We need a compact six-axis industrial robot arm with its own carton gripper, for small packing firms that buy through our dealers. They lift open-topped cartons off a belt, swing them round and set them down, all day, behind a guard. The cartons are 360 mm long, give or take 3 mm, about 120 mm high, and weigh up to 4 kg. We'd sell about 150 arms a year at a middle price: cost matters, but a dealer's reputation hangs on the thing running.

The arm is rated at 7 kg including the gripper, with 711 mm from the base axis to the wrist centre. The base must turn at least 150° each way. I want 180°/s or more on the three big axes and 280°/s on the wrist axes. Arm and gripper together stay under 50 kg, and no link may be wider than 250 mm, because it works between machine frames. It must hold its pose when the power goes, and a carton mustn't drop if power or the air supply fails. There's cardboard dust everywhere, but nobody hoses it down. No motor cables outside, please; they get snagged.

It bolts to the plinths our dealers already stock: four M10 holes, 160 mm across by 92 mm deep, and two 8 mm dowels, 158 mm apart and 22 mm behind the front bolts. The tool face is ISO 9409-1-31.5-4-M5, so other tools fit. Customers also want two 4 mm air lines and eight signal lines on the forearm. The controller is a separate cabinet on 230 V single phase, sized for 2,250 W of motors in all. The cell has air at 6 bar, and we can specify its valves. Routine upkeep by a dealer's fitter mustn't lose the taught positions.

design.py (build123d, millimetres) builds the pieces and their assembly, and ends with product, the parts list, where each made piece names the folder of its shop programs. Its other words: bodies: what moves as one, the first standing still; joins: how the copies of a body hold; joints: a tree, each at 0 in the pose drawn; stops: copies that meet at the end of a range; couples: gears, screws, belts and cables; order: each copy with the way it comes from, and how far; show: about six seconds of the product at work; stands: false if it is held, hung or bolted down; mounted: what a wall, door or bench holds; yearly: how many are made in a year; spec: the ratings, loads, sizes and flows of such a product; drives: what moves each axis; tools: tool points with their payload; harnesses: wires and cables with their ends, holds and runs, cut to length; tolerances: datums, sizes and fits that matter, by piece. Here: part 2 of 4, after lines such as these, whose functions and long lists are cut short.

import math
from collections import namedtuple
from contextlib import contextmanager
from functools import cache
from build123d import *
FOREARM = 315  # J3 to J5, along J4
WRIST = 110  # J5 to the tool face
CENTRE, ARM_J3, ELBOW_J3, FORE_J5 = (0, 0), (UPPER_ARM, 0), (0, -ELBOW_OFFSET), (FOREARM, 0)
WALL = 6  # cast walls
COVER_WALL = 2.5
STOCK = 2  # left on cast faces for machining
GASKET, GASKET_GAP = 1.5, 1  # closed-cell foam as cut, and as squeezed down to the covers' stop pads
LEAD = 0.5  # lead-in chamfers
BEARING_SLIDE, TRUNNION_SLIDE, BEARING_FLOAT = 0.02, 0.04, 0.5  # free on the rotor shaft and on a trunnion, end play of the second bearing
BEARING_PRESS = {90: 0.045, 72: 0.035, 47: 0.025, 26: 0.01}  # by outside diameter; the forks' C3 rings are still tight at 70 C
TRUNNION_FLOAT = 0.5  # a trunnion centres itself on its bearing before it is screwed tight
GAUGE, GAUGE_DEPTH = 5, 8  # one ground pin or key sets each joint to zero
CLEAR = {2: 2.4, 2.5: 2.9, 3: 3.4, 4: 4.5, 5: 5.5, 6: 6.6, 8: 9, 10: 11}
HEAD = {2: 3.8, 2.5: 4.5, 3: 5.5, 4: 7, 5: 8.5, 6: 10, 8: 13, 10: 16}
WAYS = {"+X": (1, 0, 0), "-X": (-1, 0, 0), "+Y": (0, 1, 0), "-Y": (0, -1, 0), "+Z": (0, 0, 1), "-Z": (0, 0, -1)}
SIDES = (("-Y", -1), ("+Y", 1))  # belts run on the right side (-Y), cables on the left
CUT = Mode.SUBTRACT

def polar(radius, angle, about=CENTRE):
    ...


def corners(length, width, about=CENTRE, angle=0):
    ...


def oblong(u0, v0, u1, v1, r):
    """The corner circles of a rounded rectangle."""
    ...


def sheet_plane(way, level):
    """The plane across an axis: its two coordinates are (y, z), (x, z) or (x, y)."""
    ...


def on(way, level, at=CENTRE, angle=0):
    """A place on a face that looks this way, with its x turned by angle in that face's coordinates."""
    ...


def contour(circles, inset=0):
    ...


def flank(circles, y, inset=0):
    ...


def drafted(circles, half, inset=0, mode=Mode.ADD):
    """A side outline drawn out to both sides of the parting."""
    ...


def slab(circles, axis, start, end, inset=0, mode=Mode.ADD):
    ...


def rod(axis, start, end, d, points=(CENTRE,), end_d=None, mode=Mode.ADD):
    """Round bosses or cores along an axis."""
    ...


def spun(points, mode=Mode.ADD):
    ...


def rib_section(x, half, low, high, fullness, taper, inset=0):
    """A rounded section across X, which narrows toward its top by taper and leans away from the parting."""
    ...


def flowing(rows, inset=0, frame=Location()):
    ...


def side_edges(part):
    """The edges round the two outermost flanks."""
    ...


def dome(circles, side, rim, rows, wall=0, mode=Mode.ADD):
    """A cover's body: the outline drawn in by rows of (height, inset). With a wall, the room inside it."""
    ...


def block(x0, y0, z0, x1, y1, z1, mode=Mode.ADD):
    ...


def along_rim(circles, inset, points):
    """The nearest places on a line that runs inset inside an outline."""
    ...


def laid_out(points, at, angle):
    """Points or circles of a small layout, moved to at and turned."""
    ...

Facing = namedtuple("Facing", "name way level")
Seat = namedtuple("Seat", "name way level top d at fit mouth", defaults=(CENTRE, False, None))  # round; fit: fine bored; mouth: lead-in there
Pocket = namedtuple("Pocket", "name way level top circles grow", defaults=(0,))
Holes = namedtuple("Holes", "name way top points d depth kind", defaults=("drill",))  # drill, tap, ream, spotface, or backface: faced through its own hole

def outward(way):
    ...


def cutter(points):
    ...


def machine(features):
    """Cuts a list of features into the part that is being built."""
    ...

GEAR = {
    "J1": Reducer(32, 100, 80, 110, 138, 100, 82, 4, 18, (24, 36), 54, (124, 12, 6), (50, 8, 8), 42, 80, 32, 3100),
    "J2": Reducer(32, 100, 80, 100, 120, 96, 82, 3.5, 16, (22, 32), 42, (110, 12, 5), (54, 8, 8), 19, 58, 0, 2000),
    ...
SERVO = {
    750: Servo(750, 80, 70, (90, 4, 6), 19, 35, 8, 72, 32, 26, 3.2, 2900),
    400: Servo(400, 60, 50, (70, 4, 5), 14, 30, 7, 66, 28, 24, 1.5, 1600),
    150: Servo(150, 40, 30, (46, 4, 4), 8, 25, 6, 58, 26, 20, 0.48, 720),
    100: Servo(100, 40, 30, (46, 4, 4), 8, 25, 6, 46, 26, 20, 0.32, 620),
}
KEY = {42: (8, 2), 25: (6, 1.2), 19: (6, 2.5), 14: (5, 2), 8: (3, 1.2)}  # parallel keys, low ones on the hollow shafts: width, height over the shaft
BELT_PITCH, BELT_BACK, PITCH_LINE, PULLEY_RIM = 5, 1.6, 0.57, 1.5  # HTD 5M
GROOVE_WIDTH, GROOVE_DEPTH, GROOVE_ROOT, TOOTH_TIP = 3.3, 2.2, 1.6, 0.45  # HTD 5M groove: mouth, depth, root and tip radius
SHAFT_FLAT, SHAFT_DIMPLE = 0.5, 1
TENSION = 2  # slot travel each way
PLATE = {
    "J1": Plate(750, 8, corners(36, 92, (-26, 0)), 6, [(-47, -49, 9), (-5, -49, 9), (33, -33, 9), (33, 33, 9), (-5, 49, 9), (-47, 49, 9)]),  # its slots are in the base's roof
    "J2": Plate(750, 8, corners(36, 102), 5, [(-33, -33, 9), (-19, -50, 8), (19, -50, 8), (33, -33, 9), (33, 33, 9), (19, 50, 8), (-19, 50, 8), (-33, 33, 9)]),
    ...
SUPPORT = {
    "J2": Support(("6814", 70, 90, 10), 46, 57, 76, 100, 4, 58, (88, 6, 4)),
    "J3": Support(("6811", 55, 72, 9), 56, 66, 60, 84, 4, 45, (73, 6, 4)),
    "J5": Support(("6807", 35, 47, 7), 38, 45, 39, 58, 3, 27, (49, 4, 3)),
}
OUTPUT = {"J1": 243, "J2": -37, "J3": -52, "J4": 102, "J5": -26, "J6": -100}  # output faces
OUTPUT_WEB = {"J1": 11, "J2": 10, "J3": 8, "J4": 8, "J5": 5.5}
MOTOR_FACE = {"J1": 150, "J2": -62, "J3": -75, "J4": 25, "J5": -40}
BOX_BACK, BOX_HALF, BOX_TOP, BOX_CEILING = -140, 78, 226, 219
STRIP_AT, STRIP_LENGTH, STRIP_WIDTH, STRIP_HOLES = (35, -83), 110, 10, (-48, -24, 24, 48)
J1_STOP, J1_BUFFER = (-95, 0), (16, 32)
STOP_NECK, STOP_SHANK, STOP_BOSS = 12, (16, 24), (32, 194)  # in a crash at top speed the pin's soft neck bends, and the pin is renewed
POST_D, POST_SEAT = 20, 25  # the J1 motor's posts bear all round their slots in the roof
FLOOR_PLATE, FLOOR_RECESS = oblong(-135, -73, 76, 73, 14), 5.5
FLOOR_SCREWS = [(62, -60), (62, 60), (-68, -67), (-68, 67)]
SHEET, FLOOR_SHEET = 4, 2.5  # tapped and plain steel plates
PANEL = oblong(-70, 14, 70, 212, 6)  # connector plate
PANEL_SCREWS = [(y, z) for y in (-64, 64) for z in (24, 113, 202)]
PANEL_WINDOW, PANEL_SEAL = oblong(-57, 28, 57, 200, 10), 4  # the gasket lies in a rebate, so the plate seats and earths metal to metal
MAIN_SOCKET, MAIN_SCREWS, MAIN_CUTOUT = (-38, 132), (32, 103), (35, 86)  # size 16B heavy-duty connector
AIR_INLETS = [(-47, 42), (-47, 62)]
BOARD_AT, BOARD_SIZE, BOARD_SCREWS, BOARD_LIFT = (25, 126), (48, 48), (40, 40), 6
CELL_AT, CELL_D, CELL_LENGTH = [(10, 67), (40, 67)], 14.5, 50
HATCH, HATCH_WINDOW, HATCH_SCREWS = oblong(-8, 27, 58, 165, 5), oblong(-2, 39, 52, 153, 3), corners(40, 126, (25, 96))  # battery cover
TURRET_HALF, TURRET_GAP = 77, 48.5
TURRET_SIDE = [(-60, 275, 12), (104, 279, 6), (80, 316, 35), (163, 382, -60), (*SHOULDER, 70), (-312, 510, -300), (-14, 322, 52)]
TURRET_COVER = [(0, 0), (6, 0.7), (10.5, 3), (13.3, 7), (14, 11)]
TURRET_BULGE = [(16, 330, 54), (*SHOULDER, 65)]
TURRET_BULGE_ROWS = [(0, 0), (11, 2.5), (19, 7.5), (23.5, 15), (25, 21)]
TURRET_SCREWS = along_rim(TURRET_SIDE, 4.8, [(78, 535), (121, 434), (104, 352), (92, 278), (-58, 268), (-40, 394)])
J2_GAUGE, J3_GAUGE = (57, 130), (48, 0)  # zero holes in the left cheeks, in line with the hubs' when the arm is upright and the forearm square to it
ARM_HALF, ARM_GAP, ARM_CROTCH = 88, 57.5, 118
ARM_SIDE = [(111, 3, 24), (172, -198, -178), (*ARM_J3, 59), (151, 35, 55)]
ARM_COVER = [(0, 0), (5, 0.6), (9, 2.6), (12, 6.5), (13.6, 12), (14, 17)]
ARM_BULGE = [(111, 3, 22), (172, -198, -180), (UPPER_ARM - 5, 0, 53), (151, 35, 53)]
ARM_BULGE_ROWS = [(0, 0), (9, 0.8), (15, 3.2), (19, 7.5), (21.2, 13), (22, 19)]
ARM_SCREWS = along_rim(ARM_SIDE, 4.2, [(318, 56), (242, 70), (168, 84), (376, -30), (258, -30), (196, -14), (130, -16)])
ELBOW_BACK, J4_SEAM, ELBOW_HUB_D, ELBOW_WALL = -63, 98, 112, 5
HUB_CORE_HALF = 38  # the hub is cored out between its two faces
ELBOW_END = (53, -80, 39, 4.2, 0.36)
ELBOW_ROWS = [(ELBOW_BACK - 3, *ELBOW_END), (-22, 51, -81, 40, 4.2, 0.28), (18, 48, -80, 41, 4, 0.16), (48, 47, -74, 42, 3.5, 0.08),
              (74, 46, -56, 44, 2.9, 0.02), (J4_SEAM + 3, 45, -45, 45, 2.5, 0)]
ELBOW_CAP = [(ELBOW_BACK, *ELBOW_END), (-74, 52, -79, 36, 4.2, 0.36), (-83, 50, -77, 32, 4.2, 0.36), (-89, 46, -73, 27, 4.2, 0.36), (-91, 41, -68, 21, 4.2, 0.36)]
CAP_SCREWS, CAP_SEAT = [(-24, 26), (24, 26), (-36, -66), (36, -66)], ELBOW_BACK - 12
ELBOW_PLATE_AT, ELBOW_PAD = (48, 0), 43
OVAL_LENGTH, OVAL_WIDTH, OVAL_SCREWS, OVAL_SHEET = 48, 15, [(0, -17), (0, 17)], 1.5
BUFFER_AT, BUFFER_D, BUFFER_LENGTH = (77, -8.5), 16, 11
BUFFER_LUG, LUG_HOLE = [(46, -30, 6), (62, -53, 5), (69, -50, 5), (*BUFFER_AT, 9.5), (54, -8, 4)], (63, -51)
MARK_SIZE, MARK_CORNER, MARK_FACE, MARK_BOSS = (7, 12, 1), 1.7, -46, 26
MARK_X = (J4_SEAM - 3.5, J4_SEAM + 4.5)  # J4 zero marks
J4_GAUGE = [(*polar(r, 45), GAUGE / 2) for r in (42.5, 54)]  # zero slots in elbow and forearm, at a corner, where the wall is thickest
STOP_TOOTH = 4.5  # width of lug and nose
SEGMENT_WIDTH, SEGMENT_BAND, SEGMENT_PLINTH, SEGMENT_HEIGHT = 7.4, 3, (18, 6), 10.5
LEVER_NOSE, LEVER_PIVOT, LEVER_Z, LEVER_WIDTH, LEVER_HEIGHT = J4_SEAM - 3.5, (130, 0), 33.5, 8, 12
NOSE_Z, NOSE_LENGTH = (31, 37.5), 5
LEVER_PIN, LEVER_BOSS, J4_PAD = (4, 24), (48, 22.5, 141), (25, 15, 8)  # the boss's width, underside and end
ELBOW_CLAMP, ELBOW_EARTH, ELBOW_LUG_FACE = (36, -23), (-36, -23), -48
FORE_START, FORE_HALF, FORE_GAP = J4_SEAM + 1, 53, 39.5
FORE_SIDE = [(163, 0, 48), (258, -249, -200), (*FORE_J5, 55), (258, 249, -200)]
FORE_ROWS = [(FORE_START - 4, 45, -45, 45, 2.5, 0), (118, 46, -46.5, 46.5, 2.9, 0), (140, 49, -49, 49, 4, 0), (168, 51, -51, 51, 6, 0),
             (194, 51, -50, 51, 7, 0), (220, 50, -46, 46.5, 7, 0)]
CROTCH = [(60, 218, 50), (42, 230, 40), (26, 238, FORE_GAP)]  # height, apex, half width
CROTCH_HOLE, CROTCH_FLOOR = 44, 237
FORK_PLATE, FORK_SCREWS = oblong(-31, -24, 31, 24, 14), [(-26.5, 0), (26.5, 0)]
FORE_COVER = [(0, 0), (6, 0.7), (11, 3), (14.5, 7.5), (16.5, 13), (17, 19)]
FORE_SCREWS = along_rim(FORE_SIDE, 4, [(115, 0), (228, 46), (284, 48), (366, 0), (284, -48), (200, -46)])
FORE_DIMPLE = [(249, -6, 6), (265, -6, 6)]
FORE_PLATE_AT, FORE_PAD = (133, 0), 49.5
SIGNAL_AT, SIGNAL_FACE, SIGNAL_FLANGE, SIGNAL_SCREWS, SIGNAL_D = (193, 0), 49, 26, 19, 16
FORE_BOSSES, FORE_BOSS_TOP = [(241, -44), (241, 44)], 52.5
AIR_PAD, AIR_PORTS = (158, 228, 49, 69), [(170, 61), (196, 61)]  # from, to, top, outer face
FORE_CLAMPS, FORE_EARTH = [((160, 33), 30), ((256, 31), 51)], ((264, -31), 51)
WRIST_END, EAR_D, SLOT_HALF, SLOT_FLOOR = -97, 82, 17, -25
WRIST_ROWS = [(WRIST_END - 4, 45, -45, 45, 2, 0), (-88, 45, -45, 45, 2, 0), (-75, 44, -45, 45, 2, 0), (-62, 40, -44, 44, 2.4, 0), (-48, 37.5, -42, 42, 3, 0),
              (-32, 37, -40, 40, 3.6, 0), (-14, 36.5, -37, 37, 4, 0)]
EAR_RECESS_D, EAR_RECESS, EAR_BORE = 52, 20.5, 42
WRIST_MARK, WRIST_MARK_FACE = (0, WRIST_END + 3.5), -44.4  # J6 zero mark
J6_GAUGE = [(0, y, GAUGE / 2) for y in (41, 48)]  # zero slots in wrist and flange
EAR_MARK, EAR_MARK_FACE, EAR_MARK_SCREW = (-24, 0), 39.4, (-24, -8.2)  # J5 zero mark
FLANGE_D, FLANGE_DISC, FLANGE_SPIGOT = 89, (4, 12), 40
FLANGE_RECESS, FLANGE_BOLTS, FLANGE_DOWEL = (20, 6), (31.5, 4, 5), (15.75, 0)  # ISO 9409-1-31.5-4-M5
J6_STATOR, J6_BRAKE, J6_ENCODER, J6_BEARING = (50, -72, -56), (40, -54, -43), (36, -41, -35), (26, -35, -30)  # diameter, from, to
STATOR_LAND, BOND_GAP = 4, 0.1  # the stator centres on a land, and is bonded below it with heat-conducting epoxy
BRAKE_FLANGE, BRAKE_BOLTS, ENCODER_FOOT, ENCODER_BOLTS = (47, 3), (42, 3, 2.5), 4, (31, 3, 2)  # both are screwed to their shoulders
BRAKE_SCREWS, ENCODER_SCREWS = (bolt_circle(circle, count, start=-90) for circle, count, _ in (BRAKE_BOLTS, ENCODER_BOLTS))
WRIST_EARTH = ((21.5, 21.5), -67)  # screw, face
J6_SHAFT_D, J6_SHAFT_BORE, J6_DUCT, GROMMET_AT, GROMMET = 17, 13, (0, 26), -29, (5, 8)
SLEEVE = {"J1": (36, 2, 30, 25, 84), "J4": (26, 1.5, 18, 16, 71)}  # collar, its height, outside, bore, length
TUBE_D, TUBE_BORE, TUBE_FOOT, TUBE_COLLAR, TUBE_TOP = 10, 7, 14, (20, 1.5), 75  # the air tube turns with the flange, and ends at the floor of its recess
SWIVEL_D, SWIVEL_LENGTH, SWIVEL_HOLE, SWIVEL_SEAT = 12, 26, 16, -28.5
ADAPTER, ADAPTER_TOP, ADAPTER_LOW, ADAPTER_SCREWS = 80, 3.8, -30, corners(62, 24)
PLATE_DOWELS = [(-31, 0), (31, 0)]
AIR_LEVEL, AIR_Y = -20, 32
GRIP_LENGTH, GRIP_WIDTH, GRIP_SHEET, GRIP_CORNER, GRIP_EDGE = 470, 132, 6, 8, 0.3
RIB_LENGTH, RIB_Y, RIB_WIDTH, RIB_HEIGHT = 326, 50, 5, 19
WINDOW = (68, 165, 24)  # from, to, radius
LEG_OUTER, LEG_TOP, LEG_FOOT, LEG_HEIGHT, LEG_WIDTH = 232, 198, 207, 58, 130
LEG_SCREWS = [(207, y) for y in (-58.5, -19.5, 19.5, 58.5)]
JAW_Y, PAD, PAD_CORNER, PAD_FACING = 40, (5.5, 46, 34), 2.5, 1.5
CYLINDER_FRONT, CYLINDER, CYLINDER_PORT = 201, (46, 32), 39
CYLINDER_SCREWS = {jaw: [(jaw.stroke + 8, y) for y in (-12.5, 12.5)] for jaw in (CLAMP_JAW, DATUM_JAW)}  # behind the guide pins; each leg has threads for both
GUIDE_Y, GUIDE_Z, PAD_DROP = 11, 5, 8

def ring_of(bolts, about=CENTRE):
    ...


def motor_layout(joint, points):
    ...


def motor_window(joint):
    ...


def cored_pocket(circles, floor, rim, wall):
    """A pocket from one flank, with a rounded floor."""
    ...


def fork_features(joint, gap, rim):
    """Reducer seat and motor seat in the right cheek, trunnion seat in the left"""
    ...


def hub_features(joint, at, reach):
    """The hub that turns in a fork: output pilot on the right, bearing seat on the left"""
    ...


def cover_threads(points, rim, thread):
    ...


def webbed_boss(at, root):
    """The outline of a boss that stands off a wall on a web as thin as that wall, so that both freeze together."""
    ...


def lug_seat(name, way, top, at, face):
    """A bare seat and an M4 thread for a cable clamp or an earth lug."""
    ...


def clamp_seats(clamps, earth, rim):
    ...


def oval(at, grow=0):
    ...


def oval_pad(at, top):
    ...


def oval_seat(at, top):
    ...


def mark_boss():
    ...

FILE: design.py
@cache
def elbow_skin():
    half = SUPPORT["J3"].hub + STOCK
    with BuildPart() as skin:
        flowing(ELBOW_ROWS)
        drafted([(*ELBOW_J3, ELBOW_HUB_D / 2), (0.5, ELBOW_J3[1], ELBOW_HUB_D / 2)], half)
        fillet(skin.edges(Select.NEW), 4)
        mark_boss()
        drafted(oblong(ELBOW_BACK - 1.2, -110, J4_SEAM + 1.2, 70, 10), half + 2, mode=Mode.INTERSECT)
        drafted(BUFFER_LUG, half - 0.5)
        oval_pad(ELBOW_PLATE_AT, ELBOW_PAD)
    return skin.part


J4_SEAT = OUTPUT["J4"] - GEAR["J4"].flange[1]
J4_PLATE_SEAT = MOTOR_FACE["J4"] + PLATE["J4"].thickness


@cache
def elbow_room():
    """Inside of the elbow housing and of its hub"""
    with BuildPart() as hub:
        rod("Y", -HUB_CORE_HALF, HUB_CORE_HALF, ELBOW_HUB_D - 2 * WALL, [ELBOW_J3])
        fillet(side_edges(hub), WALL)
    with BuildPart() as room:
        flowing(ELBOW_ROWS, ELBOW_WALL)
        add(hub.part)
        block(J4_SEAT - 12, -60, -90, 110, 60, 60, CUT)
        rod("Y", -56, OUTPUT["J3"] + OUTPUT_WEB["J3"] + STOCK, 66, [ELBOW_J3], mode=CUT)
        for y, z in motor_layout("J4", PLATE["J4"].slots):
            slab([(y + math.copysign(reach, y), z, 6) for reach in (1.5, 22)], "X", J4_PLATE_SEAT - 1, J4_SEAT, mode=CUT)
        for y, z in (ELBOW_CLAMP, ELBOW_EARTH):
            slab([(y, z, 6), (1.4 * y, z, 7)], "X", ELBOW_LUG_FACE - 1.5, ELBOW_LUG_FACE + 12, mode=CUT)
        for y, z in CAP_SCREWS:
            slab([(y, z, 5.5), (1.3 * y, z + math.copysign(12, z), 7)], "X", ELBOW_BACK - 4, ELBOW_BACK + 16, mode=CUT)
        rod("X", J4_SEAT - 13, J4_SEAT + 3, GEAR["J4"].cover_d - 2 * STOCK)
        rod("X", J4_SEAT + STOCK, J4_SEAM + STOCK + 1, GEAR["J4"].flange_d - STOCK)
        rod("Y", 30, SUPPORT["J3"].hub + STOCK + 1, 60, [ELBOW_J3])
    return room.part


MARK_OUTLINE = oblong(-MARK_SIZE[0] / 2, -MARK_SIZE[1] / 2, MARK_SIZE[0] / 2, MARK_SIZE[1] / 2, MARK_CORNER)


def mark_seat(way, level, at, angle=0):
    return Pocket("zero mark seat", way, level, level + 3 * outward(way), laid_out(MARK_OUTLINE, at, angle), 0.05)


ELBOW_FEATURES = [
    *[Facing("hub face", way, side * SUPPORT["J3"].hub) for way, side in SIDES],
    *hub_features("J3", ELBOW_J3, 54),
    Holes("J3 zero hole", "+Y", SUPPORT["J3"].hub, [polar(J3_GAUGE[0], J3_GAUGE[1] + 90, ELBOW_J3)], GAUGE, GAUGE_DEPTH, "ream"),
    Seat("bearing shoulder", "+Y", 34, SUPPORT["J3"].hub - SUPPORT["J3"].bearing[3], 66, ELBOW_J3),
    *[Holes("buffer screw", way, side * SUPPORT["J3"].hub, [BUFFER_AT], 5, 9, "tap") for way, side in SIDES],
    Holes("accessory thread", "-Y", -SUPPORT["J3"].hub, [LUG_HOLE], 4, 8, "tap"),
    mark_seat("-Y", MARK_FACE, (MARK_X[0], 0)),
    Facing("cap face", "-X", ELBOW_BACK),
    Holes("cap screws", "-X", ELBOW_BACK, CAP_SCREWS, 4, 10, "tap"),
    *lug_seat("clamp", "-X", ELBOW_LUG_FACE - 3, ELBOW_CLAMP, ELBOW_LUG_FACE),
    *lug_seat("earth", "-X", ELBOW_LUG_FACE - 3, ELBOW_EARTH, ELBOW_LUG_FACE),
    Holes("motor plate seats", "-X", J4_PLATE_SEAT - 3, motor_layout("J4", PLATE["J4"].slots), 18, 3, "spotface"),
    Holes("motor plate screws", "-X", J4_PLATE_SEAT, motor_layout("J4", PLATE["J4"].slots), 5, 10, "tap"),
    Facing("J4 seam", "+X", J4_SEAM),
    Pocket("zero slot", "+X", J4_SEAM - 5, J4_SEAM, J4_GAUGE),
    Seat("reducer seat", "+X", J4_SEAT, J4_SEAM, GEAR["J4"].flange_d + 2),
    Seat("reducer pilot", "+X", J4_SEAT - 13, J4_SEAT, GEAR["J4"].cover_d, CENTRE, True, J4_SEAT),
    Holes("reducer screws", "+X", J4_SEAT, ring_of(GEAR["J4"].case_bolts), 3, 13.5, "tap"),
    *oval_seat(ELBOW_PLATE_AT, ELBOW_PAD),
]


def make_elbow_housing():
    with BuildPart() as elbow:
        add(elbow_skin())
        add(elbow_room(), mode=CUT)
        machine(ELBOW_FEATURES)
    return elbow.part


def crotch(grow=0):
    rows = [*CROTCH, *[(-z, apex, half) for z, apex, half in CROTCH[::-1]]]
    loft([Plane.XY.offset(z) * contour([(apex + half, 0, half), (FOREARM + 60, 0, half)], -grow) for z, apex, half in rows], ruled=True, mode=CUT)


@cache
def fore_skin():
    with BuildPart() as skin:
        flowing(FORE_ROWS)
        mark_boss()
        drafted(oblong(FORE_START - STOCK, -80, FOREARM, 80, 10), 60, mode=Mode.INTERSECT)
        drafted(FORE_SIDE, FORE_HALF + STOCK)
        crotch()
        fillet(skin.edges(Select.NEW), 3)
        loft([sheet_plane("X", x) * contour(FORK_PLATE, -grow) for x, grow in ((CROTCH_FLOOR, 1), (CROTCH_FLOOR + 30, 4))], mode=CUT)
        oval_pad(FORE_PLATE_AT, FORE_PAD)
        rod("Z", FORE_BOSS_TOP - 6, FORE_BOSS_TOP, 10, FORE_BOSSES, 8)
    return skin.part


@cache
def fore_room():
    """Motor room and the pockets of both cheeks"""
    rim = FORE_HALF + STOCK + 1
    with BuildPart() as room:
        add(cored_pocket(FORE_SIDE, -33, rim, WALL + 1))
        slab(FORE_SIDE, "Y", -rim, MOTOR_FACE["J5"] - 1.5, WALL + 1)
        crotch(WALL + 2)
        slab(FORK_PLATE, "X", CROTCH_FLOOR - WALL - 2, CROTCH_FLOOR + 30, -WALL, CUT)
        rod("Y", -40, -48, 78, [FORE_J5], mode=CUT)
        slab(motor_window("J5"), "Y", -45, -30)
        for _, side in SIDES:
            rod("Y", side * 38, side * rim, 9, FORE_SCREWS, mode=CUT)
        for at, face in (*FORE_CLAMPS, FORE_EARTH):
            slab(webbed_boss(at, (at[0], at[1] + math.copysign(16, at[1]))), "Y", face - 13, face + 1, mode=CUT)
        rod("X", OUTPUT["J4"] + OUTPUT_WEB["J4"] + 1.5, 152, 74, [(2, 0)])
        slab(oblong(-LEVER_BOSS[0] / 2, LEVER_BOSS[1], LEVER_BOSS[0] / 2, FORE_PAD, 5), "X", OUTPUT["J4"], LEVER_BOSS[2], mode=CUT)
    return room.part


def lever_room(half):
    return oblong(-half, LEVER_Z - LEVER_HEIGHT / 2 - 0.2, half, LEVER_Z + LEVER_HEIGHT / 2 + 0.2, 4.3)


PAD_ROOM_END = FORE_START + 1 + J4_PAD[0]
FORE_FEATURES = [
    *fork_features("J5", FORE_GAP, FORE_HALF),
    *cover_threads(FORE_SCREWS, FORE_HALF, 3),
    *clamp_seats(FORE_CLAMPS, FORE_EARTH, FORE_HALF),
    Holes("cover screw, drilled through", "+Y", FORE_HALF - 8, FORE_SCREWS[2:3], 2.5, 6),
    mark_seat("-Y", MARK_FACE, (MARK_X[1], 0)),
    Facing("J4 seam", "-X", FORE_START),
    Pocket("zero slot", "-X", FORE_START + 8, FORE_START, J4_GAUGE),
    Seat("J4 output pilot", "-X", OUTPUT["J4"], FORE_START, GEAR["J4"].out_d, CENTRE, True, FORE_START),
    Seat("sleeve collar", "-X", OUTPUT["J4"] + SLEEVE["J4"][1], OUTPUT["J4"], SLEEVE["J4"][0] + 0.2),
    Holes("cable way", "-X", OUTPUT["J4"] + SLEEVE["J4"][1], [CENTRE], 20, OUTPUT_WEB["J4"] + 1),
    Holes("J4 output screws", "-X", OUTPUT["J4"], ring_of(GEAR["J4"].out_bolts), CLEAR[4], OUTPUT_WEB["J4"] + 2),
    Pocket("room for the stop pads", "-X", PAD_ROOM_END, FORE_START, lever_room(LEVER_WIDTH / 2 + J4_PAD[1] - 0.2)),
    Pocket("room for the stop lever", "-X", LEVER_PIVOT[0] + LEVER_WIDTH / 2 + 1.5, PAD_ROOM_END, lever_room(LEVER_WIDTH)),
    Holes("access hole and screw face", "+X", CROTCH[-1][1] + 9, [CENTRE], CROTCH_HOLE, CROTCH[-1][1] + 9 - OUTPUT["J4"] - OUTPUT_WEB["J4"], "spotface"),
    *oval_seat(FORE_PLATE_AT, FORE_PAD),
    Holes("stop lever pin", "+Z", FORE_PAD, [LEVER_PIVOT], LEVER_PIN[0], FORE_PAD - LEVER_BOSS[1] + 1.5, "ream"),
    Pocket("socket seat", "+Z", SIGNAL_FACE, SIGNAL_FACE + 4, [(*at, 4.5) for at in corners(SIGNAL_FLANGE - 6, SIGNAL_FLANGE - 6, SIGNAL_AT)]),
    Holes("socket hole", "+Z", SIGNAL_FACE, [SIGNAL_AT], SIGNAL_D, 10),
    Holes("socket screws", "+Z", SIGNAL_FACE, corners(SIGNAL_SCREWS, SIGNAL_SCREWS, SIGNAL_AT), 3, 10, "tap"),
    Holes("user threads", "+Z", FORE_BOSS_TOP, FORE_BOSSES, 3, 5, "tap"),
    Pocket("zero slot", "+Z", 50, 57, [(FOREARM, y, GAUGE / 2) for y in (FORE_GAP - 1, FORE_GAP + 7)]),
]
FORE_DRILLED = [Holes("fork plate screws", "+X", CROTCH_FLOOR, FORK_SCREWS, 3, 9, "tap")]


def make_forearm():
    with BuildPart() as forearm:
        add(fore_skin())
        add(fore_room(), mode=CUT)
        machine(FORE_FEATURES + FORE_DRILLED)
    return forearm.part


@cache
def wrist_skin():
    with BuildPart() as skin:
        flowing(WRIST_ROWS, frame=Rot(0, -90, 0))
        drafted(oblong(-70, WRIST_END - STOCK, 70, 20, 10), 55, mode=Mode.INTERSECT)
        drafted([(0, 0, EAR_D / 2), (0, -0.5, EAR_D / 2)], SUPPORT["J5"].hub + STOCK)
        fillet(skin.edges(Select.NEW), 2.5)
        slab(oblong(-SLOT_HALF, SLOT_FLOOR, SLOT_HALF, 70, 9), "X", -70, 70, mode=CUT)
        fillet(skin.edges(Select.NEW), 2.5)
        recess = [(0, EAR_RECESS), (EAR_RECESS_D - 3, EAR_RECESS), (EAR_RECESS_D, SLOT_HALF - 1)]
        add(on("+Y", 0, CENTRE, 23) * cutter((*[(d, -y) for d, y in recess], *recess[::-1])), mode=CUT)
    return skin.part


@cache
def wrist_room():
    """Cored motor room"""
    with BuildPart() as room:
        spun([(0, WRIST_END - 5), (70, WRIST_END - 5), (70, -88), (46, -88), (45, -58), (32, -58), (31, -38), (0, -38)])
    return room.part


J6_SEAT = OUTPUT["J6"] + GEAR["J6"].flange[1]
DUCT_AT = (0, J6_DUCT[1] - 2.5)
WRIST_FEATURES = [
    *[Seat("ear face", way, side * SUPPORT["J5"].hub, side * (SUPPORT["J5"].hub + 5), 116) for way, side in SIDES],
    *hub_features("J5", CENTRE, EAR_BORE),
    mark_seat("-Y", WRIST_MARK_FACE, WRIST_MARK, 90),
    mark_seat("+X", EAR_MARK_FACE, EAR_MARK),
    Holes("mark screw seat", "+X", EAR_MARK_FACE + 3, [EAR_MARK_SCREW], 6.5, 3 - MARK_SIZE[2], "spotface"),
    Holes("mark screw", "+X", EAR_MARK_FACE + MARK_SIZE[2], [EAR_MARK_SCREW], 3, 7, "tap"),
    Pocket("zero slot", "+X", EAR_D / 2 - 3, EAR_D / 2 + 1, [(SUPPORT["J5"].hub + y, 0, GAUGE / 2) for y in (-3, 3)]),
    Facing("flange end", "-Z", WRIST_END),
    Pocket("zero slot", "-Z", WRIST_END + 5, WRIST_END, J6_GAUGE),
    Holes("lead duct", "-Z", J6_SEAT, [DUCT_AT], 15, 54, "spotface"),
    Holes("lead hole", "-Z", J6_SEAT + 54, [J6_DUCT], GROMMET[1], 13, "spotface"),
    Seat("reducer seat", "-Z", J6_SEAT, WRIST_END, GEAR["J6"].flange_d + 1),
    Seat("reducer pilot", "-Z", J6_STATOR[1] - 1, J6_SEAT, GEAR["J6"].cover_d, CENTRE, True, J6_SEAT),
    Seat("stator bond", "-Z", J6_STATOR[2] - STATOR_LAND, J6_STATOR[1] - 1, J6_STATOR[0] + 2 * BOND_GAP, CENTRE, True, J6_STATOR[1] - 1),
    Seat("stator land", "-Z", J6_STATOR[2], J6_STATOR[2] - STATOR_LAND, J6_STATOR[0], CENTRE, True),
    Seat("brake seat", "-Z", J6_BRAKE[2], J6_STATOR[2], BRAKE_FLANGE[0], CENTRE, True, J6_STATOR[2]),
    Seat("encoder seat", "-Z", J6_ENCODER[2], J6_BRAKE[2], J6_ENCODER[0], CENTRE, True, J6_BRAKE[2]),
    Seat("rotor bearing seat", "-Z", J6_BEARING[2], J6_BEARING[1], J6_BEARING[0] - BEARING_PRESS[J6_BEARING[0]], CENTRE, True, J6_BEARING[1]),  # the encoder head shuts the ring in
    Seat("inner ring relief", "-Z", SWIVEL_SEAT, J6_BEARING[2], 22.5),
    Holes("swivel hole", "-Z", SWIVEL_SEAT, [CENTRE], SWIVEL_HOLE, 6),
    Holes("reducer screws", "-Z", J6_SEAT, ring_of(GEAR["J6"].case_bolts), 3, 7, "tap"),
    Pocket("earth seat", "-Z", WRIST_EARTH[1], J6_SEAT, [(*DUCT_AT, 6), (*WRIST_EARTH[0], 5.5)]),
]
WRIST_DRILLED = [Holes("brake screws", "-Z", J6_BRAKE[2], BRAKE_SCREWS, BRAKE_BOLTS[2], 5.8, "tap"), Holes("encoder screws", "-Z", J6_ENCODER[2], ENCODER_SCREWS, ENCODER_BOLTS[2], 4.7, "tap"),
                 Holes("earth screw", "-Z", WRIST_EARTH[1], [WRIST_EARTH[0]], 4, 7.5, "tap")]


def make_wrist_body():
    with BuildPart() as wrist:
        add(wrist_skin())
        add(wrist_room(), mode=CUT)
        machine(WRIST_FEATURES + WRIST_DRILLED)
    return wrist.part


# ---------------------------------------------------------------- covers and gaskets
SCREW_SEAT = {3: 5, 4: 7}  # cover left under a screw head, by thread


def side_cover(domes, side, rim, screws, thread):
    """A shell over one or more domes, with sunk screws along its rim; it seats on a pad round each screw."""
    rim += GASKET_GAP
    with BuildPart() as room:
        for circles, rows in domes:
            dome(circles, side, rim, rows, COVER_WALL)
        rod("Y", side * (rim - 2), side * (rim + 30), HEAD[thread] + 4.6, screws, mode=CUT)
    with BuildPart() as cover:
        for circles, rows in domes:
            dome(circles, side, rim, rows)
        add(room.part, mode=CUT)
        rod("Y", side * (rim - GASKET_GAP), side * (rim + 1), HEAD[thread], screws)
        rod("Y", side * (rim - 2), side * (rim + SCREW_SEAT[thread] + 1), CLEAR[thread], screws, mode=CUT)
        for at, edge in zip(screws, along_rim(domes[0][0], -3, screws)):
            slab([(*at, HEAD[thread] / 2 + 0.5), (*edge, HEAD[thread] / 2 + 0.5)], "Y", side * (rim + SCREW_SEAT[thread]), side * (rim + 30), mode=CUT)
    return cover.part


def make_turret_cover(side):
    with BuildPart() as cover:
        add(side_cover([(TURRET_SIDE, TURRET_COVER), (TURRET_BULGE, TURRET_BULGE_ROWS)], side, TURRET_HALF, TURRET_SCREWS, 4))
    return cover.part


def make_arm_cover(side):
    with BuildPart() as cover:
        add(side_cover([(ARM_SIDE, ARM_COVER), (ARM_BULGE, ARM_BULGE_ROWS)], side, ARM_HALF, ARM_SCREWS, 4))
    return cover.part


FORE_CROWN = FORE_HALF + GASKET_GAP + FORE_COVER[-1][0]


def make_right_forearm_cover():
    with BuildPart() as cover:
        add(side_cover([(FORE_SIDE, FORE_COVER)], -1, FORE_HALF, FORE_SCREWS, 3))
        slab(FORE_DIMPLE, "Y", 1 - FORE_CROWN, 7 - FORE_CROWN, -3)
        loft([flank(FORE_DIMPLE, -FORE_CROWN - 0.5, -1), flank(FORE_DIMPLE, 4.5 - FORE_CROWN, 1.5)], mode=CUT)
    return cover.part


def make_left_forearm_cover():
    start, end, top, outer = AIR_PAD
    with BuildPart() as cover:
        add(side_cover([(FORE_SIDE, FORE_COVER)], 1, FORE_HALF, FORE_SCREWS, 3))
        slab(oblong(start, FORE_HALF + 1.2, end - 6, outer, 3), "Z", top - 16, top)
        rod("Z", top - 20, top + 1, 10, AIR_PORTS, mode=CUT)
    return cover.part


def make_elbow_cap():
    with BuildPart() as room:
        flowing([(x + (1 if k == 0 else COVER_WALL * k / 4), *rest) for k, (x, *rest) in enumerate(ELBOW_CAP)], COVER_WALL + 0.5)
        for y, z in CAP_SCREWS:
            slab([(y, z, 6), (1.3 * y, z + math.copysign(12, z), 7)], "X", ELBOW_BACK - 40, ELBOW_BACK + 2, mode=CUT)
    with BuildPart() as cap:
        flowing(ELBOW_CAP)
        add(room.part, mode=CUT)
        rod("X", ELBOW_BACK - 1, ELBOW_BACK + GASKET_GAP, HEAD[4], CAP_SCREWS)
        rod("X", ELBOW_BACK + 2, CAP_SEAT - 2, CLEAR[4], CAP_SCREWS, mode=CUT)
        rod("X", CAP_SEAT, ELBOW_BACK - 40, HEAD[4] + 1, CAP_SCREWS[2:], mode=CUT)
        for y, z in CAP_SCREWS[:2]:  # the upper pockets lie next to the skin, and are open toward it
            slab([(out * y, out * z, HEAD[4] / 2 + 0.5) for out in (1, 1.3)], "X", CAP_SEAT, ELBOW_BACK - 40, mode=CUT)
    return cap.part


def make_gasket(circles, screws, thread):
    with BuildPart() as gasket:
        slab(circles, "Z", 0, GASKET, 0.3)
        slab(circles, "Z", 0, GASKET, WALL - 1, CUT)
        rod("Z", 0, GASKET, HEAD[thread] + 5, screws)
        slab(circles, "Z", 0, GASKET, 0.3, Mode.INTERSECT)
        for at, edge in zip(screws, along_rim(circles, -3, screws)):  # the band runs unbroken inside the screws
            slab([(*end, HEAD[thread] / 2 + 0.1) for end in (at, edge)], "Z", 0, GASKET, mode=CUT)
    return gasket.part

def make_cap_gasket():
    with BuildPart() as gasket:
        for inset, mode in ((0.3, Mode.ADD), (ELBOW_WALL, CUT)):
            extrude(Plane.YZ.location.inverse() * rib_section(0, *ELBOW_END, inset), GASKET, dir=WAYS["+Z"], mode=mode)
        rod("Z", 0, GASKET, 16, CAP_SCREWS)
        extrude(Plane.YZ.location.inverse() * rib_section(0, *ELBOW_END, 0.4), GASKET, dir=WAYS["+Z"], mode=Mode.INTERSECT)
        rod("Z", 0, GASKET, HEAD[4] + 0.2, CAP_SCREWS, mode=CUT)
    return gasket.part


def make_panel_gasket():
    with BuildPart() as gasket:
        slab(PANEL_WINDOW, "Z", 0, GASKET, 0.1 - PANEL_SEAL)
        slab(PANEL_WINDOW, "Z", 0, GASKET, mode=CUT)
    return gasket.part


# ---------------------------------------------------------------- sheet metal
CLAMP_REACH, CLAMP_FOOT = 5.5, 2  # from a cable clamp's screw to its bore; both ends of its band
EARTH_WASHER, EARTH_LUG = 1.2, 0.8
BOARD_HOLES = corners(*BOARD_SCREWS, BOARD_AT)
CELL_SCREWS = [(y + side * (CELL_D / 2 + CLAMP_REACH), z + side * 6) for (y, z), side in zip(CELL_AT, (1, -1))]
PANEL_THREADS = [Holes("socket and cover screws", "+Z", SHEET, [*corners(*MAIN_SCREWS, MAIN_SOCKET), *HATCH_SCREWS], 4, SHEET + 2, "tap")]
HATCH_THREADS = [Holes("clamp screws", "+Z", SHEET, CELL_SCREWS, 4, SHEET + 2, "tap"), Holes("board spacers", "+Z", SHEET, BOARD_HOLES, 3, SHEET + 2, "tap")]


def make_connector_plate():
    with BuildPart() as plate:
        slab(PANEL, "Z", 0, SHEET)
        slab([(*at, 2) for at in corners(MAIN_CUTOUT[0] - 4, MAIN_CUTOUT[1] - 4, MAIN_SOCKET)], "Z", 0, SHEET, mode=CUT)
        slab(HATCH_WINDOW, "Z", 0, SHEET, mode=CUT)
        rod("Z", 0, SHEET, CLEAR[4], PANEL_SCREWS, mode=CUT)
        rod("Z", 0, SHEET, 12.4, AIR_INLETS, mode=CUT)
        machine(PANEL_THREADS)
    return plate.part


def make_floor_plate():
    with BuildPart() as plate:
        slab(FLOOR_PLATE, "Z", 0, FLOOR_SHEET)
        rod("Z", 0, FLOOR_SHEET, CLEAR[4], FLOOR_SCREWS, mode=CUT)
    return plate.part


def make_battery_cover():
    with BuildPart() as cover:
        slab(HATCH, "Z", 0, SHEET)
        rod("Z", 0, SHEET, CLEAR[4], HATCH_SCREWS, mode=CUT)
        machine(HATCH_THREADS)
    return cover.part


def make_battery_gasket():
    with BuildPart() as gasket:
        slab(HATCH, "Z", 0, GASKET, 0.3)
        slab(HATCH_WINDOW, "Z", 0, GASKET, mode=CUT)
        rod("Z", 0, GASKET, CLEAR[4], HATCH_SCREWS, mode=CUT)
    return gasket.part


def make_fork_plate():
    with BuildPart() as plate:
        slab(FORK_PLATE, "Z", 0, OVAL_SHEET)
        rod("Z", 0, OVAL_SHEET, CLEAR[3], FORK_SCREWS, mode=CUT)
    return plate.part


def make_oval_plate():
    with BuildPart() as plate:
        slab(oval(CENTRE), "Z", 0, OVAL_SHEET)
        rod("Z", 0, OVAL_SHEET, CLEAR[3], OVAL_SCREWS, mode=CUT)
    return plate.part


def make_base_strip():
    with BuildPart() as strip:
        slab(oblong(-STRIP_LENGTH / 2, -STRIP_WIDTH / 2, STRIP_LENGTH / 2, STRIP_WIDTH / 2, 4), "Z", 0, OVAL_SHEET)
        rod("Z", 0, OVAL_SHEET, CLEAR[3], [(x, 0) for x in STRIP_HOLES], mode=CUT)
    return strip.part


def make_zero_mark():
    with BuildPart() as mark:
        slab(MARK_OUTLINE, "Z", 0, MARK_SIZE[2])
        with Locations((0, 0, MARK_SIZE[2])):
            Box(MARK_SIZE[0], 0.3, 0.6, mode=CUT)
    return mark.part


def make_battery_board():
    with BuildPart() as board:
        slab([(*at, 3) for at in corners(BOARD_SIZE[0] - 6, BOARD_SIZE[1] - 6)], "Z", 0, 1.6)
        rod("Z", 0, 1.6, 3.2, corners(*BOARD_SCREWS), mode=CUT)
    return board.part


# ---------------------------------------------------------------- drive pieces
def pitch_diameter(teeth):
    return teeth * BELT_PITCH / math.pi


def pulley_length(belt):
    return PULLEY_RIM + belt + 1.5


def pulley_outline(p):
    tips, top = round(pitch_diameter(p.teeth) - 2 * PITCH_LINE, 2), pulley_length(p.belt)
    rim = round(tips + 4)
    hub = [(p.hub_d - 1, -p.hub), (p.hub_d, LEAD - p.hub), (p.hub_d, 0)] if p.hub else []
    return [*hub, (rim, 0), (rim, PULLEY_RIM), (tips, PULLEY_RIM), (tips, top)]


def bore_outline(d, start, end, lead=LEAD):
    return [(d + 2 * lead, start), (d, start + lead), (d, end - lead), (d + 2 * lead, end)]


def set_screw_level(p):
    return -p.hub / 2 if p.hub else PULLEY_RIM + (p.belt + 1.5) / 2


def set_screw_seats(p):
    """One screw bears on the key; a hub has a second, in a dimple of the shaft."""
    return [("+X", p.bore / 2 + KEY[p.bore][1]), *[("+Y", p.bore / 2 - SHAFT_DIMPLE)] * bool(p.hub)]


def pulley_threads(p):
    top = (p.hub_d if p.hub else pitch_diameter(p.teeth)) / 2
    return [Holes("set screw", way, top, [(0, set_screw_level(p))], p.screw[0], top - p.bore / 2 + 1.8, "tap") for way, _ in set_screw_seats(p)]


def tooth_outline(teeth):
    """Tip, root and tip circle of each groove."""
    tips = pitch_diameter(teeth) / 2 - PITCH_LINE
    aside = GROOVE_WIDTH / 2 + TOOTH_TIP
    out = math.sqrt((tips - TOOTH_TIP) ** 2 - aside ** 2)
    groove = [(out, -aside, TOOTH_TIP), (tips - GROOVE_DEPTH + GROOVE_ROOT, 0, -GROOVE_ROOT), (out, aside, TOOTH_TIP)]
    return [circle for k in range(teeth) for circle in laid_out(groove, CENTRE, 360 * k / teeth)]


def make_pulley(p):
    top, (width, height) = pulley_length(p.belt), KEY[p.bore]
    with BuildPart() as pulley:
        spun([(0, -p.hub), *pulley_outline(p)[:-2], (0, PULLEY_RIM)])
        slab(tooth_outline(p.teeth), "Z", PULLEY_RIM, top)
        spun([(0, -p.hub), *bore_outline(p.bore, -p.hub, top), (0, top)], CUT)
        block(0, -width / 2, -p.hub, p.bore / 2 + height + 0.2, width / 2, top, CUT)
        machine(pulley_threads(p))
    return pulley.part


def plate_features(joint):
    plate = PLATE[joint]
    servo, top = SERVO[plate.watts], plate.thickness
    if joint == "J1":
        fixings = [Holes("post screws", "+Z", top, plate.slots, CLEAR[plate.thread], top + 1)]
    else:
        fixings = [Pocket("tensioning slot", "+Z", -1, top, [(x + dx, y, CLEAR[plate.thread] / 2) for dx in (-TENSION, TENSION)]) for x, y in plate.slots]
    return [Seat("motor pilot", "+Z", -1, top, servo.pilot_d, CENTRE, True), Holes("motor screws", "+Z", top, ring_of(servo.bolts), servo.bolts[2], top + 2.2, "tap"), *fixings]


def make_motor_plate(joint):
    with BuildPart() as plate:
        slab(PLATE[joint].outline, "Z", 0, PLATE[joint].thickness)
        machine(plate_features(joint))
    return plate.part


POST_LENGTH = BOX_CEILING - MOTOR_FACE["J1"] - PLATE["J1"].thickness
POST_OUTLINE = [(POST_D - 1, 0), (POST_D, LEAD), (POST_D, POST_LENGTH - LEAD), (POST_D - 1, POST_LENGTH)]
POST_THREADS = [Holes("top thread", "+Z", POST_LENGTH, [CENTRE], 8, 15, "tap"), Holes("plate thread", "-Z", 0, [CENTRE], 6, 16, "tap")]


def make_motor_post():
    with BuildPart() as post:
        spun([(0, 0), *POST_OUTLINE, (0, POST_LENGTH)])
        machine(POST_THREADS)
    return post.part


def trunnion_outlines(s):
    """The reducer's bearing locates the hub, so this journal lets its bearing float."""
    _, bore, _, width = s.bearing
    journal, pilot = bore - TRUNNION_SLIDE, s.pilot_d - TRUNNION_FLOAT
    shoulder, end = s.hub - s.seat + BEARING_FLOAT, s.hub - s.seat - width
    return ([(journal - 1, end), (journal, end + LEAD), (journal, shoulder), (pilot - 1, shoulder), (pilot, shoulder + LEAD), (pilot, 0),
             (s.flange_d, 0), (s.flange_d, s.flange - LEAD), (s.flange_d - 1, s.flange)], bore_outline(s.bore, end, s.flange, 2))


def trunnion_holes(s):
    return Holes("screw holes", "+Z", s.flange, ring_of(s.bolts), CLEAR[s.bolts[2]], s.flange + 1)


def make_trunnion(s):
    outside, inside = trunnion_outlines(s)
    with BuildPart() as trunnion:
        spun([*outside, *inside[::-1]])
        machine([trunnion_holes(s)])
    return trunnion.part


def sleeve_outlines(joint):
    collar, height, d, bore, length = SLEEVE[joint]
    return [(collar, -height), (collar, 0), (d, 0), (d, length - 0.3), (d - 0.6, length)], bore_outline(bore, -height, length, 0.4)


def make_sleeve(joint):
    outside, inside = sleeve_outlines(joint)
    with BuildPart() as sleeve:
        spun([*outside, *inside[::-1]])
    return sleeve.part


STOP_PIN = [(STOP_SHANK[0] - 1, -STOP_SHANK[1]), (STOP_SHANK[0] + 0.04, 1.5 - STOP_SHANK[1]), (STOP_SHANK[0] + 0.04, -2), (STOP_NECK, 0),
            (STOP_NECK, J1_BUFFER[1] - 1), (STOP_NECK - 2, J1_BUFFER[1])]


def make_stop_pin():
    with BuildPart() as pin:
        spun([(0, -STOP_SHANK[1]), *STOP_PIN, (0, J1_BUFFER[1])])
    return pin.part


SEGMENT_SCREWS = [at for at in ring_of(GEAR["J4"].case_bolts) if at[1] < 0]
SEGMENT_BORE = (GEAR["J4"].case_bolts[0] - SEGMENT_WIDTH) / 2 - 0.1
SEGMENT_OUTLINE = [(*SEGMENT_SCREWS[0], SEGMENT_WIDTH / 2), (*CENTRE, SEGMENT_BORE + SEGMENT_WIDTH), (*SEGMENT_SCREWS[-1], SEGMENT_WIDTH / 2), (*CENTRE, -SEGMENT_BORE)]
SEGMENT_FEATURES = [
    *[Pocket(name, "+Z", height, SEGMENT_HEIGHT, laid_out(oblong(-half, -43, half, end, 5.5), (side * (width / 2 + half), 0), 0))
      for name, height, width, half, end in (("band", SEGMENT_BAND, SEGMENT_PLINTH[0], 14, -7), ("plinth", SEGMENT_PLINTH[1], STOP_TOOTH, 6, -23)) for _, side in SIDES],
    Holes("screw holes", "+Z", SEGMENT_BAND, SEGMENT_SCREWS, 3.2, SEGMENT_BAND + 0.5),
]


def make_stop_segment():
    with BuildPart() as segment:
        slab(SEGMENT_OUTLINE, "Z", 0, SEGMENT_HEIGHT)
        machine(SEGMENT_FEATURES)
    return segment.part


NOSE_ROOT, LEVER_Z_FACES = LEVER_NOSE + NOSE_LENGTH, (LEVER_Z - LEVER_HEIGHT / 2, LEVER_Z + LEVER_HEIGHT / 2)
LEVER_FLANK = [(LEVER_NOSE + 0.5, 0.5 - STOP_TOOTH / 2, 0.5), (NOSE_ROOT - 1, -4.5 - STOP_TOOTH / 2, -4.5), (NOSE_ROOT + 4, 2 - LEVER_WIDTH / 2, 2)]
LEVER_OUTLINE = [(*LEVER_PIVOT, LEVER_WIDTH / 2), *[(x, -y, r) for x, y, r in LEVER_FLANK[::-1]], *LEVER_FLANK]
LEVER_FEATURES = [
    *[Pocket("nose", way, level, face, oblong(NOSE_ROOT - 12, -9, NOSE_ROOT, 9, 4.5)) for way, level, face in zip(("-Z", "+Z"), NOSE_Z, LEVER_Z_FACES)],
    Holes("pivot", "+Z", LEVER_Z_FACES[1], [LEVER_PIVOT], LEVER_PIN[0] + 0.1, LEVER_HEIGHT + 0.5),
]


def make_stop_lever():
    with BuildPart() as lever:
        slab(LEVER_OUTLINE, "Z", *LEVER_Z_FACES)
        machine(LEVER_FEATURES)
    return lever.part


FLANGE_SEAT = WRIST + OUTPUT["J6"]
COLLAR_SEAT = FLANGE_SEAT - TUBE_COLLAR[1] - 0.1  # the collar is shut in between flange and reducer
TUBE_OUTLINE = [(TUBE_FOOT - 0.5, FLANGE_RECESS[1]), (TUBE_FOOT + 0.03, FLANGE_RECESS[1] + 0.3), (TUBE_FOOT + 0.03, COLLAR_SEAT), (TUBE_COLLAR[0], COLLAR_SEAT),
                (TUBE_COLLAR[0], COLLAR_SEAT + TUBE_COLLAR[1]), (TUBE_D, COLLAR_SEAT + TUBE_COLLAR[1]), (TUBE_D, TUBE_TOP - LEAD), (TUBE_D - 1, TUBE_TOP)]
TUBE_HOLES = [Holes("air way", "-Z", FLANGE_RECESS[1], [CENTRE], TUBE_BORE, TUBE_TOP - FLANGE_RECESS[1] - 9), Holes("swivel thread", "+Z", TUBE_TOP, [CENTRE], 5, 7, "tap")]


def make_air_tube():
    with BuildPart() as tube:
        spun([(0, FLANGE_RECESS[1]), *TUBE_OUTLINE, (0, TUBE_TOP)])
        machine(TUBE_HOLES)
    return tube.part


J6_CAM = OUTPUT["J6"] + GEAR["J6"].ring + 2, OUTPUT["J6"] + GEAR["J6"].length
ROTOR_SHAFT = ([(J6_SHAFT_D - 1, J6_CAM[0]), (J6_SHAFT_D - 0.04, J6_CAM[0] + LEAD), (J6_SHAFT_D - 0.04, J6_CAM[1]), (20, J6_CAM[1]), (20, J6_CAM[1] + 3),
                (J6_SHAFT_D - BEARING_SLIDE, J6_CAM[1] + 3), (J6_SHAFT_D - BEARING_SLIDE, J6_BEARING[2] - LEAD), (J6_SHAFT_D - 1, J6_BEARING[2])],
               bore_outline(J6_SHAFT_BORE, J6_CAM[0], J6_BEARING[2], 0.4))
HUB_SCREW = Holes("set screw", "+X", 12, [(0, sum(J6_BRAKE[1:]) / 2)], 3, 4, "tap")  # in the brake's hub; its tip pins the shaft
ROTOR_FEATURES = [Pocket("flat for the wave generator", "+X", J6_SHAFT_D / 2 - SHAFT_FLAT, J6_SHAFT_D / 2 + 0.5, oblong(-9, J6_CAM[0] - 4, 9, J6_CAM[1], 3.5)),
                  Holes("hole for the brake hub's screw", "+X", J6_SHAFT_D / 2, HUB_SCREW.points, 3, 3)]


def make_rotor_shaft():
    with BuildPart() as shaft:
        spun([*ROTOR_SHAFT[0], *ROTOR_SHAFT[1][::-1]])
        machine(ROTOR_FEATURES)
    return shaft.part


WRIST_CAP = [(EAR_BORE - 0.6, -2.5), (EAR_BORE - 0.06, -2), (EAR_BORE - 0.06, 0), (EAR_BORE + 3, 0), (EAR_BORE + 3, 0.7), (EAR_BORE + 2, 1.2)]


def make_wrist_cap():
    with BuildPart() as cap:
        spun([(0, WRIST_CAP[0][1]), *WRIST_CAP, (0, WRIST_CAP[-1][1])])
    return cap.part


FLANGE_OUTLINES = (
    [(FLANGE_SPIGOT - 1, 0), (FLANGE_SPIGOT - 0.03, LEAD), (FLANGE_SPIGOT - 0.03, FLANGE_DISC[0]), (FLANGE_D - 1, FLANGE_DISC[0]), (FLANGE_D, FLANGE_DISC[0] + LEAD),
     (FLANGE_D, FLANGE_DISC[1] - LEAD), (FLANGE_D - 1, FLANGE_DISC[1])],
    [(FLANGE_RECESS[0] + 1, 0), (FLANGE_RECESS[0], LEAD), FLANGE_RECESS, (TUBE_FOOT, FLANGE_RECESS[1]), (TUBE_FOOT, COLLAR_SEAT),
     (TUBE_COLLAR[0] + 0.6, COLLAR_SEAT), (TUBE_COLLAR[0] + 0.6, FLANGE_SEAT),
     (GEAR["J6"].out_d, FLANGE_SEAT), (GEAR["J6"].out_d, FLANGE_DISC[1] - LEAD), (GEAR["J6"].out_d + 1, FLANGE_DISC[1])])
FLANGE_FEATURES = [
    Pocket("zero notch", "-Z", FLANGE_DISC[1] - 0.1, FLANGE_DISC[0], [(0, -FLANGE_D / 2 - out, 1.75) for out in (1.4, 4)]),
    Pocket("zero slot", "+Z", FLANGE_DISC[0] - 0.5, FLANGE_DISC[1] + 0.5, J6_GAUGE),
    Holes("tool screws", "-Z", 0, ring_of(FLANGE_BOLTS), FLANGE_BOLTS[2], FLANGE_SEAT + 2, "tap"),
    Holes("tool dowel", "-Z", 0, [FLANGE_DOWEL], 5, 7, "ream"),
    Holes("screw seats", "-Z", FLANGE_DISC[0], ring_of(GEAR["J6"].out_bolts), 6, 3.2, "spotface"),
    Holes("output screws", "-Z", FLANGE_DISC[0] + 3.2, ring_of(GEAR["J6"].out_bolts), CLEAR[3], 4),
]


def make_tool_flange():
    with BuildPart() as flange:
        spun([*FLANGE_OUTLINES[0], *FLANGE_OUTLINES[1][::-1]])
        machine(FLANGE_FEATURES)
    return flange.part


# ---------------------------------------------------------------- gripper
ADAPTER_OUTLINE = [(*at, 1) for at in corners(ADAPTER - 2, ADAPTER - 2)]
SEAL_CORD, SEAL_GROOVE, TOOL_SCREW_SEAT = 2, (11, 1.4), -13  # a static face seal on the air tube's end, squeezed by a fifth
NIPPLE_D, NIPPLE_BORE, NIPPLE_SHANK, NIPPLE_TOP = 19, TUBE_BORE, (12, 6), FLANGE_RECESS[1] - 0.2
NIPPLE_OUTLINES = (
    [(NIPPLE_SHANK[0] - 1, -NIPPLE_SHANK[1]), (NIPPLE_SHANK[0] + 0.03, 1 - NIPPLE_SHANK[1]), (NIPPLE_SHANK[0] + 0.03, 0), (NIPPLE_D, 0), (NIPPLE_D, NIPPLE_TOP - 1), (NIPPLE_D - 2, NIPPLE_TOP)],
    [(NIPPLE_BORE + 1, -NIPPLE_SHANK[1]), (NIPPLE_BORE, LEAD - NIPPLE_SHANK[1]), (NIPPLE_BORE, NIPPLE_TOP - SEAL_GROOVE[1]), (SEAL_GROOVE[0], NIPPLE_TOP - SEAL_GROOVE[1]), (SEAL_GROOVE[0], NIPPLE_TOP)])
ADAPTER_FEATURES = [
    Seat("flange spigot", "+Z", 0, ADAPTER_TOP, FLANGE_SPIGOT, CENTRE, True, ADAPTER_TOP),  # ISO 9409-1-31.5-4-M5
    Holes("dowel", "+Z", 0, [FLANGE_DOWEL], 5, 6, "ream"),
    Seat("nipple seat", "+Z", -NIPPLE_SHANK[1] - 0.5, 0, NIPPLE_SHANK[0], CENTRE, True, 0),
    Holes("air inlet", "+Z", -NIPPLE_SHANK[1] - 0.5, [CENTRE], 8, 16),
    Holes("screw seats", "-Z", ADAPTER_LOW, ring_of(FLANGE_BOLTS), 10, TOOL_SCREW_SEAT - ADAPTER_LOW, "spotface"),
    Holes("flange screws", "-Z", TOOL_SCREW_SEAT, ring_of(FLANGE_BOLTS), CLEAR[5], 1 - TOOL_SCREW_SEAT),
    Holes("plate screws", "-Z", ADAPTER_LOW, ADAPTER_SCREWS, 6, 12, "tap"),
    Holes("plate dowels", "-Z", ADAPTER_LOW, PLATE_DOWELS, 5, 6, "ream"),
    Pocket("lightening pocket", "-Z", -4, ADAPTER_LOW, oblong(-36, -36, 36, -19, 5.5)),
    Holes("air passage", "+Y", ADAPTER / 2, [(0, AIR_LEVEL)], 4.2, ADAPTER / 2 + 1),
    Holes("passage plug", "+Y", ADAPTER / 2, [(0, AIR_LEVEL)], 5, 7, "tap"),
    *[f for way, side in (("+X", 1), ("-X", -1)) for f in (Holes("air passage", way, side * ADAPTER / 2, [(AIR_Y, AIR_LEVEL)], 4, ADAPTER / 2 + 1),
                                                          Holes("air outlet", way, side * ADAPTER / 2, [(AIR_Y, AIR_LEVEL)], 5, 7, "tap"))],
]


def make_adapter():
    with BuildPart() as adapter:
        slab(ADAPTER_OUTLINE, "Z", ADAPTER_LOW, ADAPTER_TOP)
        machine(ADAPTER_FEATURES)
    return adapter.part


def make_air_nipple():
    with BuildPart() as nipple:
        spun([*NIPPLE_OUTLINES[0], *NIPPLE_OUTLINES[1][::-1]])
    return nipple.part


GRIP_OUTLINE = oblong(-GRIP_LENGTH / 2, -GRIP_WIDTH / 2, GRIP_LENGTH / 2, GRIP_WIDTH / 2, GRIP_CORNER)
RIBS = [oblong(-RIB_LENGTH / 2, side * RIB_Y - RIB_WIDTH / 2, RIB_LENGTH / 2, side * RIB_Y + RIB_WIDTH / 2, 0.5) for _, side in SIDES]
LEG_HOLES, LEG_SINK = [(end * x, y) for end in (-1, 1) for x, y in LEG_SCREWS], 3.5
GRIP_WINDOWS = [Pocket("window", "+Z", -GRIP_SHEET - 1, 0, [(end * x, 0, WINDOW[2]) for x in (WINDOW[0] + WINDOW[2], WINDOW[1] - WINDOW[2])]) for end in (-1, 1)]
GRIP_SEATS = Holes("screw seats", "+Z", 0, LEG_HOLES, 8, LEG_SINK, "spotface")
GRIP_WAYS = Holes("ways to the flange screws", "+Z", 0, ring_of(FLANGE_BOLTS), 10, GRIP_SHEET + 1)  # the gripper comes off whole
GRIP_DOWELS = Holes("adapter dowels", "+Z", 0, PLATE_DOWELS, 5, GRIP_SHEET + 1, "ream")
GRIP_MOUTHS = {0: (GRIP_SEATS, GRIP_WAYS, GRIP_DOWELS), -GRIP_SHEET: (GRIP_WAYS, GRIP_DOWELS)}  # the holes that are chamfered in each face
GRIP_FEATURES = [
    GRIP_SEATS,
    Holes("leg screws", "+Z", -LEG_SINK, LEG_HOLES, CLEAR[4], 4),
    Holes("adapter screws", "+Z", 0, ADAPTER_SCREWS, CLEAR[6], GRIP_SHEET + 1),
    GRIP_DOWELS,
    GRIP_WAYS,
]


def make_gripper_plate():
    with BuildPart() as plate:
        slab(GRIP_OUTLINE, "Z", -GRIP_SHEET, 0)
        for rib in RIBS:
            slab(rib, "Z", 0, RIB_HEIGHT)
        machine(GRIP_WINDOWS)
        chamfer([edge for edge in plate.edges().filter_by(Plane.XY) if abs(edge.center().Z) > 0.1 or abs(abs(edge.center().Y) - RIB_Y) > RIB_WIDTH], GRIP_EDGE)
        machine(GRIP_FEATURES)
        for level, mouths in GRIP_MOUTHS.items():
            rims = plate.edges().filter_by(GeomType.CIRCLE).filter_by_position(Axis.Z, level - 0.1, level + 0.1)
            chamfer([rim for rim in rims if any(math.isclose(rim.radius, holes.d / 2) for holes in mouths)], GRIP_EDGE)
    return plate.part


LEG_SIDE = [(LEG_FOOT + 1, 1 - LEG_HEIGHT, 1), (LEG_OUTER - 1, 1 - LEG_HEIGHT, 1), (LEG_OUTER - 1, -1, 1), (LEG_TOP + 1, -1, 1)]
LEG_FEATURES = [
    Holes("plate screws", "+Z", 0, LEG_SCREWS, 4, 11, "tap"),
    Holes("cylinder screws", "-Z", -LEG_HEIGHT, [(CYLINDER_FRONT + x, side * JAW_Y + y) for _, side in SIDES for points in CYLINDER_SCREWS.values() for x, y in points], 3, 7, "tap"),
    Pocket("lightening pocket", "+X", LEG_OUTER - 20, LEG_OUTER, oblong(-59, 14 - LEG_HEIGHT, 59, -12, 8)),
]


def make_gripper_leg():
    with BuildPart() as leg:
        slab(LEG_SIDE, "Y", -LEG_WIDTH / 2, LEG_WIDTH / 2)
        machine(LEG_FEATURES)
    return leg.part


PAD_OUTLINE = [(side * (PAD[1] / 2 - 0.5 - across), up * (PAD[2] / 2 - 0.5 - down) - PAD_DROP, 0.5)
               for side, up in ((1, -1), (1, 1), (-1, 1), (-1, -1)) for across, down in ((0, PAD_CORNER), (PAD_CORNER, 0))[::side * up]]
PAD_WEB, PAD_SINK = 3, 6.5  # under the screw's head, and round it
GUIDES = [(-GUIDE_Y, -GUIDE_Z), (GUIDE_Y, -GUIDE_Z)]
PAD_FEATURES = [Holes("screw seat", "-X", -PAD[0], [CENTRE], PAD_SINK, PAD[0] - PAD_WEB, "spotface"), Holes("rod screw", "-X", -PAD_WEB, [CENTRE], CLEAR[3], 5),
                Holes("guide pins", "-X", -PAD[0], GUIDES, 3.2, PAD[0] + 1)]


def make_jaw_pad():
    with BuildPart() as pad:
        slab(PAD_OUTLINE, "X", -PAD[0], 0)
        machine(PAD_FEATURES)
    return pad.part


def make_pad_facing():
    with BuildPart() as facing:
        slab(PAD_OUTLINE, "Z", 0, PAD_FACING)
        rod("Z", 0, PAD_FACING, PAD_SINK, mode=CUT)
        rod("Z", 0, PAD_FACING, 3.2, GUIDES, mode=CUT)
    return facing.part


# ---------------------------------------------------------------- bought units
def turned(points):
    with BuildPart() as part:
        spun(points)
    return part.part


def make_ring(bore, outside, start, end):
    return turned([(bore, start), (outside, start), (outside, end), (bore, end)])


def roller_track(g):
    """Half height and middle of the crossed rollers."""
    size = g.size / 10
    return size, g.ring - size - 1.5


def output_threads(g):
    return [Holes("output threads", "-Z", 0, ring_of(g.out_bolts), g.out_bolts[2], g.ring + 0.5, "tap")]


def make_circular_spline(g):
    """The reducer's case, with the outer race and the input cover."""
    size, track = roller_track(g)
    gap, inner, body, cover = g.out_d + 0.4, g.length - 2, g.body_d - 0.04, g.cover_d - 0.04
    with BuildPart() as case:
        spun([(gap + 4, g.nose), (body - 1, g.nose), (body, g.nose + LEAD), (body, g.flange[0]), (g.flange_d, g.flange[0]), (g.flange_d, g.flange[1]),
              (cover, g.flange[1]), (cover, g.length - LEAD), (cover - 1, g.length), (g.shaft_d + 0.04, g.length), (g.shaft_d + 0.04, inner), (g.cup_d + 0.2, inner),
              (g.cup_d + 0.2, g.ring + 0.2), (gap, g.ring + 0.2), (gap, track + size), (gap + 2 * size, track), (gap, track - size), (gap, g.nose + 2), (gap + 4, g.nose + 2)])
        rod("Z", *g.flange, CLEAR[g.case_bolts[2]], ring_of(g.case_bolts), mode=CUT)
    return case.part


def make_crossed_rollers(g):
    size, track = roller_track(g)
    return turned([(g.out_d + 0.4, track - size), (g.out_d + 0.4 + 2 * size, track), (g.out_d + 0.4, track + size), (g.out_d + 0.4 - 2 * size, track)])
